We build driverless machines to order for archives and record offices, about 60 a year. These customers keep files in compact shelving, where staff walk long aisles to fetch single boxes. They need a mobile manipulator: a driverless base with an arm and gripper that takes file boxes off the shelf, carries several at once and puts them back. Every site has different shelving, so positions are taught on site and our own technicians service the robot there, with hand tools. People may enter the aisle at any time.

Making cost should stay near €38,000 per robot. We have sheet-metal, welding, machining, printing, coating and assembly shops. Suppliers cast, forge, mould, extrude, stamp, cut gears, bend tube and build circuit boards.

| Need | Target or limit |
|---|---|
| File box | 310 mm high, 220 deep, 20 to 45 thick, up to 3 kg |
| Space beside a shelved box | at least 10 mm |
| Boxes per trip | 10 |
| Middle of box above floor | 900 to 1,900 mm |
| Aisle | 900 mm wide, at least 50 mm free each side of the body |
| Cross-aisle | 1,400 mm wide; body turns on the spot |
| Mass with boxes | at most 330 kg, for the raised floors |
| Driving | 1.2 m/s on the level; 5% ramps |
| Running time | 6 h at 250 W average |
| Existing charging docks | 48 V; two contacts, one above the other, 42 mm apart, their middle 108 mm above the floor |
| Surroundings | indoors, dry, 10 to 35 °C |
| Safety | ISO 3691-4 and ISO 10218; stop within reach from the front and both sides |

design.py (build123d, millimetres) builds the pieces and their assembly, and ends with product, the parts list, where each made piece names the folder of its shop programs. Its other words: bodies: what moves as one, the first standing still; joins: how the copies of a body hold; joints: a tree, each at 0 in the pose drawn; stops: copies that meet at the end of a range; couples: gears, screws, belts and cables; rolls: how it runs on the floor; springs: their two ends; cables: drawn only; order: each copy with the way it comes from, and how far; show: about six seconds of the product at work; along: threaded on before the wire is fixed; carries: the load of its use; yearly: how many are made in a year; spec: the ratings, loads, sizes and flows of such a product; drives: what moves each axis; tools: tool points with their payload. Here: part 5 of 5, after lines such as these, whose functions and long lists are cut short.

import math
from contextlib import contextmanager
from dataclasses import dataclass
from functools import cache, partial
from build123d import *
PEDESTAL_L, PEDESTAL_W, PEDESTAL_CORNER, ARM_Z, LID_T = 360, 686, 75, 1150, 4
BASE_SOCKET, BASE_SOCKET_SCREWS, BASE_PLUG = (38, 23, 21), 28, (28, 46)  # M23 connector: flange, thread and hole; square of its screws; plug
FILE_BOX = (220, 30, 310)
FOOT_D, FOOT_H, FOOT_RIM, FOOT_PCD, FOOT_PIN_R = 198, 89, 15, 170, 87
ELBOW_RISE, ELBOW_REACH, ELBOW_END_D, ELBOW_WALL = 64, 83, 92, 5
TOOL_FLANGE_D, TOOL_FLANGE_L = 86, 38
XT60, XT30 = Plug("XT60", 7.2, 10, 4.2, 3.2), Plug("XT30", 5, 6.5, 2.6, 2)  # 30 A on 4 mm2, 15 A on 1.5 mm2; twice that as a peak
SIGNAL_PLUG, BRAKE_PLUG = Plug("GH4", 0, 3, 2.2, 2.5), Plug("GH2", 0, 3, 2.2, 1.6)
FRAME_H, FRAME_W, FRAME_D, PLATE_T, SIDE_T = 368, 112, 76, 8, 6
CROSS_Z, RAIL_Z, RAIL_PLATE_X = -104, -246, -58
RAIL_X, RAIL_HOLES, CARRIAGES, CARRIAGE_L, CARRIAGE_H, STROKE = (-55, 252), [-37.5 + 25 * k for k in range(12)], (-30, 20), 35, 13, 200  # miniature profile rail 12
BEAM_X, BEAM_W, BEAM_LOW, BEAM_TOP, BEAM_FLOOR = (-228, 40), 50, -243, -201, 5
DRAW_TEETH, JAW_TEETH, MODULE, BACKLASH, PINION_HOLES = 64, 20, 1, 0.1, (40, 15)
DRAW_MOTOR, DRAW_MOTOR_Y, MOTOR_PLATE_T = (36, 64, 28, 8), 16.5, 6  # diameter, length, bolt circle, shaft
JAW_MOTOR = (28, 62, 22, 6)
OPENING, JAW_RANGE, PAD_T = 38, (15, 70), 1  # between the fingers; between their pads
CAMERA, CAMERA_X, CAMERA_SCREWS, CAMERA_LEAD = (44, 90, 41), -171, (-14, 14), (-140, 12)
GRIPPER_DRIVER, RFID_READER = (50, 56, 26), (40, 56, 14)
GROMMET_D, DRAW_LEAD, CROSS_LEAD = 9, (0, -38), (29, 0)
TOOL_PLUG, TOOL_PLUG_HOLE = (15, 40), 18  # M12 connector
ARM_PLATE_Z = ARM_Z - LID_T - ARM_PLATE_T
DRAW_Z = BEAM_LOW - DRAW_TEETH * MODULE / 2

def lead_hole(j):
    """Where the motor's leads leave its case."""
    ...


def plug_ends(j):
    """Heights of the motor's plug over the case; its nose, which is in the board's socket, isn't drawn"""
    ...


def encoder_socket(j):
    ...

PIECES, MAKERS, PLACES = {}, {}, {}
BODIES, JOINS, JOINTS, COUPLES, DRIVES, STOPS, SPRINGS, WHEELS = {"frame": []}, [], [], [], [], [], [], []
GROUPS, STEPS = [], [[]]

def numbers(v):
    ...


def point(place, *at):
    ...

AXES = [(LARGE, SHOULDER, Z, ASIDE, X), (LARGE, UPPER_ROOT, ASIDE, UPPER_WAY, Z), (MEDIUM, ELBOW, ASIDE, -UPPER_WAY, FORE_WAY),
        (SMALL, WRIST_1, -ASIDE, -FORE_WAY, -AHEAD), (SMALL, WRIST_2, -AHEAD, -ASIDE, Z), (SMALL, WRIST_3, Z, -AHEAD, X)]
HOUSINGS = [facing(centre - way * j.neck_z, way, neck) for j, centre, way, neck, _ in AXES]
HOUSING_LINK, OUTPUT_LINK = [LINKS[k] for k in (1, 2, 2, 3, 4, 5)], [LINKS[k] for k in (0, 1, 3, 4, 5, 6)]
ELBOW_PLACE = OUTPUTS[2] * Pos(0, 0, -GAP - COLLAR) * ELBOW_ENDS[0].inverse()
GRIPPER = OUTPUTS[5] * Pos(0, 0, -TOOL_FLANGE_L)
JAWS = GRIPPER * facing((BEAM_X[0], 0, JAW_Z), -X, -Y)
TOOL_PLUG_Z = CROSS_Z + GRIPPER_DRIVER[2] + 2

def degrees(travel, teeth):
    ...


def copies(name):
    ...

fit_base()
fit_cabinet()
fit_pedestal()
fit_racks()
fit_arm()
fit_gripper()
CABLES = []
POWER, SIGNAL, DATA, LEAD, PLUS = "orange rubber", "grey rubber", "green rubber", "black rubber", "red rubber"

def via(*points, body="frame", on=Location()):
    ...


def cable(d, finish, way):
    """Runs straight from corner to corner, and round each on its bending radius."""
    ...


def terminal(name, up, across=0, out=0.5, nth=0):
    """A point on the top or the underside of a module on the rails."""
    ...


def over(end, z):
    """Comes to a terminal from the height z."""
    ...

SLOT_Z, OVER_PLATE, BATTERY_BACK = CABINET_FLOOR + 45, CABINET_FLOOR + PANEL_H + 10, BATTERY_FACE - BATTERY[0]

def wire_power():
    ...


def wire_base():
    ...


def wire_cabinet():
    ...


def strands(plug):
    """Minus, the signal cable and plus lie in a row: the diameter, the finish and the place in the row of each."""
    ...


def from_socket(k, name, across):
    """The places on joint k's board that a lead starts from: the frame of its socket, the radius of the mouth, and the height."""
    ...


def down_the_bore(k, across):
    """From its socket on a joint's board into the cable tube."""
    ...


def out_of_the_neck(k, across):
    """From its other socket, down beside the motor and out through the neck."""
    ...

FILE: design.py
def wire_arm():
    socket = (0, 0, ARM_PLATE_Z - 10)
    cable(9, LEAD, via(*over(terminal("Terminal block", 1, -30, 0.25), 440)[::-1], (206, -200, 480), (206, -200, OVER_PLATE + 12), (60, -100, OVER_PLATE + 12), (60, -100, 800), (0, 0, 1000), socket))
    for d, finish, across in strands(XT60):
        cable(d, finish, via((0, across, ARM_Z - LID_T + 10 + BASE_PLUG[1]), (0, across, ARM_Z + FOOT_H)) + down_the_bore(0, across)[::-1])
        cable(d, finish, out_of_the_neck(0, across) + down_the_bore(1, across)[::-1])
        cable(d, finish, out_of_the_neck(1, across) + out_of_the_neck(2, -across)[::-1])
    for d, finish, across in strands(XT30):
        elbow = via((0, across, 0), (0, across, ELBOW_RISE / 2), (ELBOW_REACH / 2, across, ELBOW_RISE), body="forearm", on=ELBOW_PLACE)
        cable(d, finish, down_the_bore(2, across) + elbow + out_of_the_neck(3, across)[::-1])
        for k in (3, 4):
            cable(d, finish, down_the_bore(k, across) + out_of_the_neck(k + 1, across)[::-1])
        cable(d, finish, down_the_bore(5, across) + via((0, across, TOOL_FLANGE_L), (0, across, TOOL_PLUG_Z + TOOL_PLUG[1]), body="gripper", on=GRIPPER))
    for k, (at, link, (j, *_)) in enumerate(zip(HOUSINGS, HOUSING_LINK, AXES)):
        cable(j.winding[2], POWER, via((*lead_hole(j), j.stack_end + j.motor[2]), (*lead_hole(j), j.back + plug_ends(j)[0]), body=link, on=at))
        x, y = encoder_socket(j)
        cable(0.8, SIGNAL, via((x + 1, -8, j.board_z - 7), (x + 1, y, j.board_z - 7), (x + 1, y, j.board_z - 4), body=link, on=at))  # flat
        (on_board, mouth, z), low = from_socket(k, "brake", 0), j.back + j.brake[1] - 3
        cable(BRAKE_PLUG.lead, LEAD, on_board((j.brake[0] / 2, 0, low), (mouth + BRAKE_PLUG.room, 0, low), (mouth + BRAKE_PLUG.room, 0, z), (mouth, 0, z)))


def wire_gripper():
    on_frame, on_slide = partial(via, body="gripper", on=GRIPPER), partial(via, body="slide", on=GRIPPER)
    top, back, low, x = CROSS_Z + GRIPPER_DRIVER[2], GRIPPER_DRIVER[0] / 2 - 5, CROSS_Z - PLATE_T - 9, CROSS_LEAD[0]
    cable(2.5, LEAD, on_frame((CAMERA_X + CAMERA[0] / 2, CAMERA_LEAD[1], 12), (*CAMERA_LEAD, 12), (*CAMERA_LEAD, -20), *over((-14, CAMERA_LEAD[1], top), -20)))
    cable(2.5, LEAD, on_frame((back, 3.2, top - 8), (x, 3.2, top - 8), (x, 3.2, low), (1, 3.2, low)))
    cable(2.5, POWER, on_frame((back, -3.2, top - 8), (x, -3.2, top - 8), (x, -3.2, -135), (*DRAW_LEAD, -160), (*DRAW_LEAD, DRAW_Z + DRAW_MOTOR[0] / 2 - 0.5)))
    cable(2.5, POWER, on_frame((back, 0, top - 12), (x, 0, top - 12), (x, 0, -130), (62, 0, -130), (62, 0, BEAM_TOP + 4)) + on_slide((BEAM_X[0] + JAW_MOTOR[1] - 6, 0, BEAM_TOP + 4)))


wire_power()
wire_base()
wire_cabinet()
wire_arm()
wire_gripper()


if __name__ == "__main__":
    assembly = Compound(children=[
        *copies("Floor plate"),  # Floor plate
        *copies("Long web"),  # Long web
        *copies("Cross web"),  # Cross web
        *copies("Chassis rail"),  # Chassis rail
        *copies("Post rail"),  # Post rail
        *copies("Spring bracket"),  # Spring bracket
        *copies("Socket plate"),  # Socket plate
        *copies("Gusset"),  # Gusset
        *copies("Castor shelf"),  # Castor shelf
        *copies("Seam post"),  # Seam post
        *copies("Lidar stand"),  # Lidar stand
        *copies("Grommet 40x5"),  # Grommet 40x5
        *copies("Castor plate"),  # Castor plate
        *copies("Castor fork"),  # Castor fork
        *copies("Castor wheel"),  # Castor wheel
        *copies("Button screw M8x12"),  # Button screw M8x12
        *copies("Rocker"),  # Rocker
        *copies("Rocker sleeve"),  # Rocker sleeve
        *copies("Spring cup"),  # Spring cup
        *copies("Rocker bush"),  # Rocker bush
        *copies("Wheel gear motor"),  # Wheel gear motor
        *copies("Wheel gear motor shaft"),  # Wheel gear motor shaft
        *copies("Cap screw M5x20"),  # Cap screw M5x20
        *copies("Wheel key"),  # Wheel key
        *copies("Drive wheel"),  # Drive wheel
        *copies("Wheel washer"),  # Wheel washer
        *copies("Cap screw M6x16"),  # Cap screw M6x16
        *copies("Pivot bracket"),  # Pivot bracket
        *copies("Cap screw M6x12"),  # Cap screw M6x12
        *copies("Rocker pin"),  # Rocker pin
        *copies("Nut M12"),  # Nut M12
        *copies("Wheel spring"),  # Wheel spring
        *copies("Spring spacer"),  # Spring spacer
        *copies("Spring bridge"),  # Spring bridge
        *copies("Button screw M8x60"),  # Button screw M8x60
        *copies("Wheel driver"),  # Wheel driver
        *copies("Cap screw M4x8"),  # Cap screw M4x8
        *copies("Power unit"),  # Power unit
        *copies("Battery socket"),  # Battery socket
        *copies("Button screw M4x8"),  # Button screw M4x8
        *copies("Battery"),  # Battery
        *copies("Cap screw M5x8"),  # Cap screw M5x8
        *copies("Lidar"),  # Lidar
        *copies("Rear cover"),  # Rear cover
        *copies("End top"),  # End top
        *copies("Light lens"),  # Light lens
        *copies("Light strip"),  # Light strip
        *copies("Bumper"),  # Bumper
        *copies("Front cover"),  # Front cover
        *copies("Charging block"),  # Charging block
        *copies("Button screw M4x12"),  # Button screw M4x12
        *copies("Charging strip"),  # Charging strip
        *copies("Countersunk screw M4x30"),  # Countersunk screw M4x30
        *copies("Countersunk screw M4x35"),  # Countersunk screw M4x35
        *copies("Contact sleeve"),  # Contact sleeve
        *copies("Ring terminal"),  # Ring terminal
        *copies("Terminal sleeve"),  # Terminal sleeve
        *copies("Washer M4"),  # Washer M4
        *copies("Nut M4"),  # Nut M4
        *copies("Side cover"),  # Side cover
        *copies("Side top"),  # Side top
        *copies("Button recess"),  # Button recess
        *copies("Start button"),  # Start button
        *copies("Panel nut M16"),  # Panel nut M16
        *copies("Reset button"),  # Reset button
        *copies("Base stop button"),  # Base stop button
        *copies("Cabinet floor"),  # Cabinet floor
        *copies("Cabinet post"),  # Cabinet post
        *copies("Top frame"),  # Top frame
        *copies("Lock keeper"),  # Lock keeper
        *copies("Inertial unit"),  # Inertial unit
        *copies("Controller"),  # Controller
        *copies("Electrical plate"),  # Electrical plate
        *copies("Braking resistor"),  # Braking resistor
        *copies("DIN rail"),  # DIN rail
        *copies("Button screw M4x6"),  # Button screw M4x6
        *copies("Terminal block"),  # Terminal block
        *copies("Isolator"),  # Isolator
        *copies("Converter fuse"),  # Converter fuse
        *copies("Contactor"),  # Contactor
        *copies("Converter 24 V"),  # Converter 24 V
        *copies("Precharge unit"),  # Precharge unit
        *copies("Safety controller"),  # Safety controller
        *copies("IO module"),  # IO module
        *copies("Ethernet switch"),  # Ethernet switch
        *copies("Converter 12 V"),  # Converter 12 V
        *copies("Fan panel"),  # Fan panel
        *copies("Fan"),  # Fan
        *copies("Fan guard"),  # Fan guard
        *copies("Cap screw M4x30"),  # Cap screw M4x30
        *copies("Filter mat"),  # Filter mat
        *copies("Cabinet skin"),  # Cabinet skin
        *copies("Cleat"),  # Cleat
        *copies("Cap screw M8x12"),  # Cap screw M8x12
        *copies("Dowel pin 4x10"),  # Dowel pin 4x10
        *copies("Door catch"),  # Door catch
        *copies("Button screw M4x10"),  # Button screw M4x10
        *copies("Front door"),  # Front door
        *copies("Door lock"),  # Door lock
        *copies("Panel nut M19"),  # Panel nut M19
        *copies("Door rib"),  # Door rib
        *copies("Screen"),  # Screen
        *copies("Screen glass"),  # Screen glass
        *copies("Screen clamp"),  # Screen clamp
        *copies("Cabinet stop button"),  # Cabinet stop button
        *copies("Panel nut M22"),  # Panel nut M22
        *copies("Power button"),  # Power button
        *copies("Panel nut M12"),  # Panel nut M12
        *copies("Lock cam"),  # Lock cam
        *copies("Rear door"),  # Rear door
        *copies("Release button"),  # Release button
        *copies("Deck"),  # Deck
        *copies("Arm plate"),  # Arm plate
        *copies("Arm pad"),  # Arm pad
        *copies("Pedestal post"),  # Pedestal post
        *copies("Pedestal foot"),  # Pedestal foot
        *copies("Cap screw M6x20"),  # Cap screw M6x20
        *copies("Shroud"),  # Shroud
        *copies("Cap screw M5x14"),  # Cap screw M5x14
        *copies("Dowel pin 6x24"),  # Dowel pin 6x24
        *copies("Lid"),  # Lid
        *copies("Lid screw"),  # Lid screw
        *copies("Base socket"),  # Base socket
        *copies("Base plug"),  # Base plug
        *copies("Rack tray"),  # Rack tray
        *copies("Rack divider"),  # Rack divider
        *copies("Rack side"),  # Rack side
        *copies("Rack floor"),  # Rack floor
        *copies("File box"),  # File box
        *copies("Arm foot"),  # Arm foot
        *copies("Cap screw M8x30"),  # Cap screw M8x30
        *copies("Large reducer housing"),  # Large reducer housing
        *copies("Large reducer output"),  # Large reducer output
        *copies("Large wave generator"),  # Large wave generator
        *copies("Large rotor shaft"),  # Large rotor shaft
        *copies("Cap screw M4x35"),  # Cap screw M4x35
        *copies("Large motor rotor"),  # Large motor rotor
        *copies("Large bearing inner ring"),  # Large bearing inner ring
        *copies("Large bearing outer ring"),  # Large bearing outer ring
        *copies("Large wave washer"),  # Large wave washer
        *copies("Large motor case"),  # Large motor case
        *copies("Dowel pin 4x12"),  # Dowel pin 4x12
        *copies("Large stator"),  # Large stator
        *copies("Large windings"),  # Large windings
        *copies("Large plug holder"),  # Large plug holder
        *copies("Cap screw M3x8"),  # Cap screw M3x8
        *copies("Motor plug MR60"),  # Motor plug MR60
        *copies("Standoff M3x30"),  # Standoff M3x30
        *copies("Large brake"),  # Large brake
        *copies("Large brake disc"),  # Large brake disc
        *copies("Cap screw M4x22"),  # Cap screw M4x22
        *copies("Large motor encoder ring"),  # Large motor encoder ring
        *copies("Set screw M2x4"),  # Set screw M2x4
        *copies("Large housing"),  # Large housing
        *copies("Cap screw M5x25"),  # Cap screw M5x25
        *copies("Large dust seal"),  # Large dust seal
        *copies("Large output flange"),  # Large output flange
        *copies("Large cable tube"),  # Large cable tube
        *copies("Dowel pin 5x12"),  # Dowel pin 5x12
        *copies("Cap screw M5x16"),  # Cap screw M5x16
        *copies("Large output encoder ring"),  # Large output encoder ring
        *copies("Set screw M2x6"),  # Set screw M2x6
        *copies("Large drive board"),  # Large drive board
        *copies("Large tube bush"),  # Large tube bush
        *copies("Large encoder reader"),  # Large encoder reader
        *copies("Cap screw M2x6"),  # Cap screw M2x6
        *copies("Standoff M3x6"),  # Standoff M3x6
        *copies("Base cap"),  # Base cap
        *copies("Button screw M3x6"),  # Button screw M3x6
        *copies("Countersunk screw M4x12"),  # Countersunk screw M4x12
        *copies("Foot band"),  # Foot band
        *copies("Large cap"),  # Large cap
        *copies("Shoulder band"),  # Shoulder band
        *copies("Medium reducer housing"),  # Medium reducer housing
        *copies("Medium reducer output"),  # Medium reducer output
        *copies("Medium wave generator"),  # Medium wave generator
        *copies("Dowel pin 3x10"),  # Dowel pin 3x10
        *copies("Medium rotor shaft"),  # Medium rotor shaft
        *copies("Cap screw M3x30"),  # Cap screw M3x30
        *copies("Medium motor rotor"),  # Medium motor rotor
        *copies("Medium bearing inner ring"),  # Medium bearing inner ring
        *copies("Medium bearing outer ring"),  # Medium bearing outer ring
        *copies("Medium wave washer"),  # Medium wave washer
        *copies("Medium motor case"),  # Medium motor case
        *copies("Dowel pin 3x12"),  # Dowel pin 3x12
        *copies("Medium stator"),  # Medium stator
        *copies("Medium windings"),  # Medium windings
        *copies("Medium plug holder"),  # Medium plug holder
        *copies("Motor plug MR30"),  # Motor plug MR30
        *copies("Standoff M3x28"),  # Standoff M3x28
        *copies("Medium brake"),  # Medium brake
        *copies("Medium brake disc"),  # Medium brake disc
        *copies("Cap screw M3x20"),  # Cap screw M3x20
        *copies("Medium motor encoder ring"),  # Medium motor encoder ring
        *copies("Elbow housing"),  # Elbow housing
        *copies("Medium dust seal"),  # Medium dust seal
        *copies("Medium output flange"),  # Medium output flange
        *copies("Medium cable tube"),  # Medium cable tube
        *copies("Cap screw M4x12"),  # Cap screw M4x12
        *copies("Medium output encoder ring"),  # Medium output encoder ring
        *copies("Medium drive board"),  # Medium drive board
        *copies("Medium tube bush"),  # Medium tube bush
        *copies("Medium encoder reader"),  # Medium encoder reader
        *copies("Medium cap"),  # Medium cap
        *copies("Upper arm tube"),  # Upper arm tube
        *copies("Upper arm flare"),  # Upper arm flare
        *copies("Dowel pin 4x8"),  # Dowel pin 4x8
        *copies("Upper arm band"),  # Upper arm band
        *copies("Elbow"),  # Elbow
        *copies("Countersunk screw M3x12"),  # Countersunk screw M3x12
        *copies("Elbow band"),  # Elbow band
        *copies("Small reducer housing"),  # Small reducer housing
        *copies("Small reducer output"),  # Small reducer output
        *copies("Small wave generator"),  # Small wave generator
        *copies("Small rotor shaft"),  # Small rotor shaft
        *copies("Cap screw M2.5x16"),  # Cap screw M2.5x16
        *copies("Small motor rotor"),  # Small motor rotor
        *copies("Small bearing inner ring"),  # Small bearing inner ring
        *copies("Small bearing outer ring"),  # Small bearing outer ring
        *copies("Small wave washer"),  # Small wave washer
        *copies("Small motor case"),  # Small motor case
        *copies("Small stator"),  # Small stator
        *copies("Small windings"),  # Small windings
        *copies("Small plug holder"),  # Small plug holder
        *copies("Small brake"),  # Small brake
        *copies("Small brake disc"),  # Small brake disc
        *copies("Small motor encoder ring"),  # Small motor encoder ring
        *copies("Forearm housing"),  # Forearm housing
        *copies("Cap screw M3x16"),  # Cap screw M3x16
        *copies("Small dust seal"),  # Small dust seal
        *copies("Small output flange"),  # Small output flange
        *copies("Small cable tube"),  # Small cable tube
        *copies("Cap screw M3x10"),  # Cap screw M3x10
        *copies("Small output encoder ring"),  # Small output encoder ring
        *copies("Small drive board"),  # Small drive board
        *copies("Small tube bush"),  # Small tube bush
        *copies("Small encoder reader"),  # Small encoder reader
        *copies("Small cap"),  # Small cap
        *copies("Forearm tube"),  # Forearm tube
        *copies("Forearm flare"),  # Forearm flare
        *copies("Countersunk screw M3x10"),  # Countersunk screw M3x10
        *copies("Forearm band"),  # Forearm band
        *copies("Wrist housing"),  # Wrist housing
        *copies("Wrist band"),  # Wrist band
        *copies("Tool flange"),  # Tool flange
        *copies("Top plate"),  # Top plate
        *copies("Upper guide"),  # Upper guide
        *copies("Camera"),  # Camera
        *copies("Camera window"),  # Camera window
        *copies("Button screw M4x16"),  # Button screw M4x16
        *copies("Camera plate"),  # Camera plate
        *copies("Grommet 9x10"),  # Grommet 9x10
        *copies("Diamond pin"),  # Diamond pin
        *copies("Rail plate"),  # Rail plate
        *copies("Grommet 9x8"),  # Grommet 9x8
        *copies("Low glide"),  # Low glide
        *copies("Draw rail"),  # Draw rail
        *copies("Draw carriage"),  # Draw carriage
        *copies("Motor plate"),  # Motor plate
        *copies("Draw motor"),  # Draw motor
        *copies("Draw motor shaft"),  # Draw motor shaft
        *copies("Draw pinion"),  # Draw pinion
        *copies("Set screw M4x6"),  # Set screw M4x6
        *copies("Slide beam"),  # Slide beam
        *copies("Draw rack"),  # Draw rack
        *copies("Button screw M3x16"),  # Button screw M3x16
        *copies("Jaw plate"),  # Jaw plate
        *copies("Jaw rail"),  # Jaw rail
        *copies("Jaw carriage"),  # Jaw carriage
        *copies("Countersunk screw M4x10"),  # Countersunk screw M4x10
        *copies("Jaw motor"),  # Jaw motor
        *copies("Jaw motor shaft"),  # Jaw motor shaft
        *copies("Jaw pinion"),  # Jaw pinion
        *copies("Set screw M4x5"),  # Set screw M4x5
        *copies("Jaw carrier"),  # Jaw carrier
        *copies("Jaw rack"),  # Jaw rack
        *copies("Finger"),  # Finger
        *copies("Finger pad"),  # Finger pad
        *copies("Button screw M3x8"),  # Button screw M3x8
        *copies("Countersunk screw M4x16"),  # Countersunk screw M4x16
        *copies("Motor hood"),  # Motor hood
        *copies("Side plate"),  # Side plate
        *copies("Side glide"),  # Side glide
        *copies("Cross plate"),  # Cross plate
        *copies("Grommet 13x8"),  # Grommet 13x8
        *copies("Gripper driver"),  # Gripper driver
        *copies("RFID reader"),  # RFID reader
        *copies("Bottom plate"),  # Bottom plate
        *copies("Lower guide"),  # Lower guide
        *copies("Guide ramp"),  # Guide ramp
        *copies("Dowel pin 5x60"),  # Dowel pin 5x60
        *copies("Tool plug"),  # Tool plug
    ])


def arm(*angles, **more):
    return {**{f"J{k}": angle for k, angle in enumerate(angles, 1)}, **more}


DRAWN_IN, GRIPPING, OPEN = round(degrees(STROKE - 2, DRAW_TEETH)), round(degrees((FILE_BOX[1] - OPENING) / 2 + PAD_T, JAW_TEETH)), 15
BEFORE_SHELF, AT_SHELF = (79, -33, -6, 39, 0, 11), (84, -18, -22, 40, 0, 6)
BEFORE_RACK, AT_RACK = (1.7, 13.6, -10.5, -17.8, 3.2, 177.9), (-1.3, 12.5, 6.6, -33.6, 3.9, 180.8)
SHOW = [(arm(0, -15, -10, 25, 0, 0, roll=400), 0.9),
        (arm(*BEFORE_SHELF, jaws=OPEN), 1), (arm(*AT_SHELF), 0.5),
        ({"jaws": GRIPPING}, 0.3), ({"draw": DRAWN_IN}, 1.2),
        (arm(*BEFORE_SHELF), 0.4), (arm(30, 0, -25, 25, 30, 170), 1), (arm(*BEFORE_RACK), 0.6), (arm(*AT_RACK), 0.4),
        ({"draw": 0}, 1.2), ({"jaws": 0}, 0.2), (arm(*BEFORE_RACK), 0.4)]

product = {
    "name": "Archive file handling mobile manipulator",
    "yearly": 60,
    "pieces": PIECES,
    "bodies": BODIES,
    "joins": JOINS,
    "joints": sorted(JOINTS, key=lambda j: list(BODIES).index(j["moves"])),
    "stops": STOPS,
    "couples": COUPLES,
    "springs": SPRINGS,
    "drives": DRIVES,
    "tools": [{"on": "Finger-1", "at": numbers(point(JAWS, 0, 0, 80)), "payload_kg": 3}],  # a full file box
    "carries": [{"on": [f"Rack tray-{k}"], "newtons": 150} for k in (1, 2)],  # five full boxes each
    "rolls": {"along": [-1, 0, 0], "wheels": WHEELS},
    "cables": CABLES,
    "order": GROUPS + STEPS[0],
    "show": [{"move": move, "seconds": seconds} for move, seconds in SHOW],
    "spec": {"grams": 280000, "volts": 48, "watts": 250, "run_hours": 6,
             "mates": [["Tool flange-1", "PCD 50"], ["Arm foot-1", "PCD 170"]]},
}
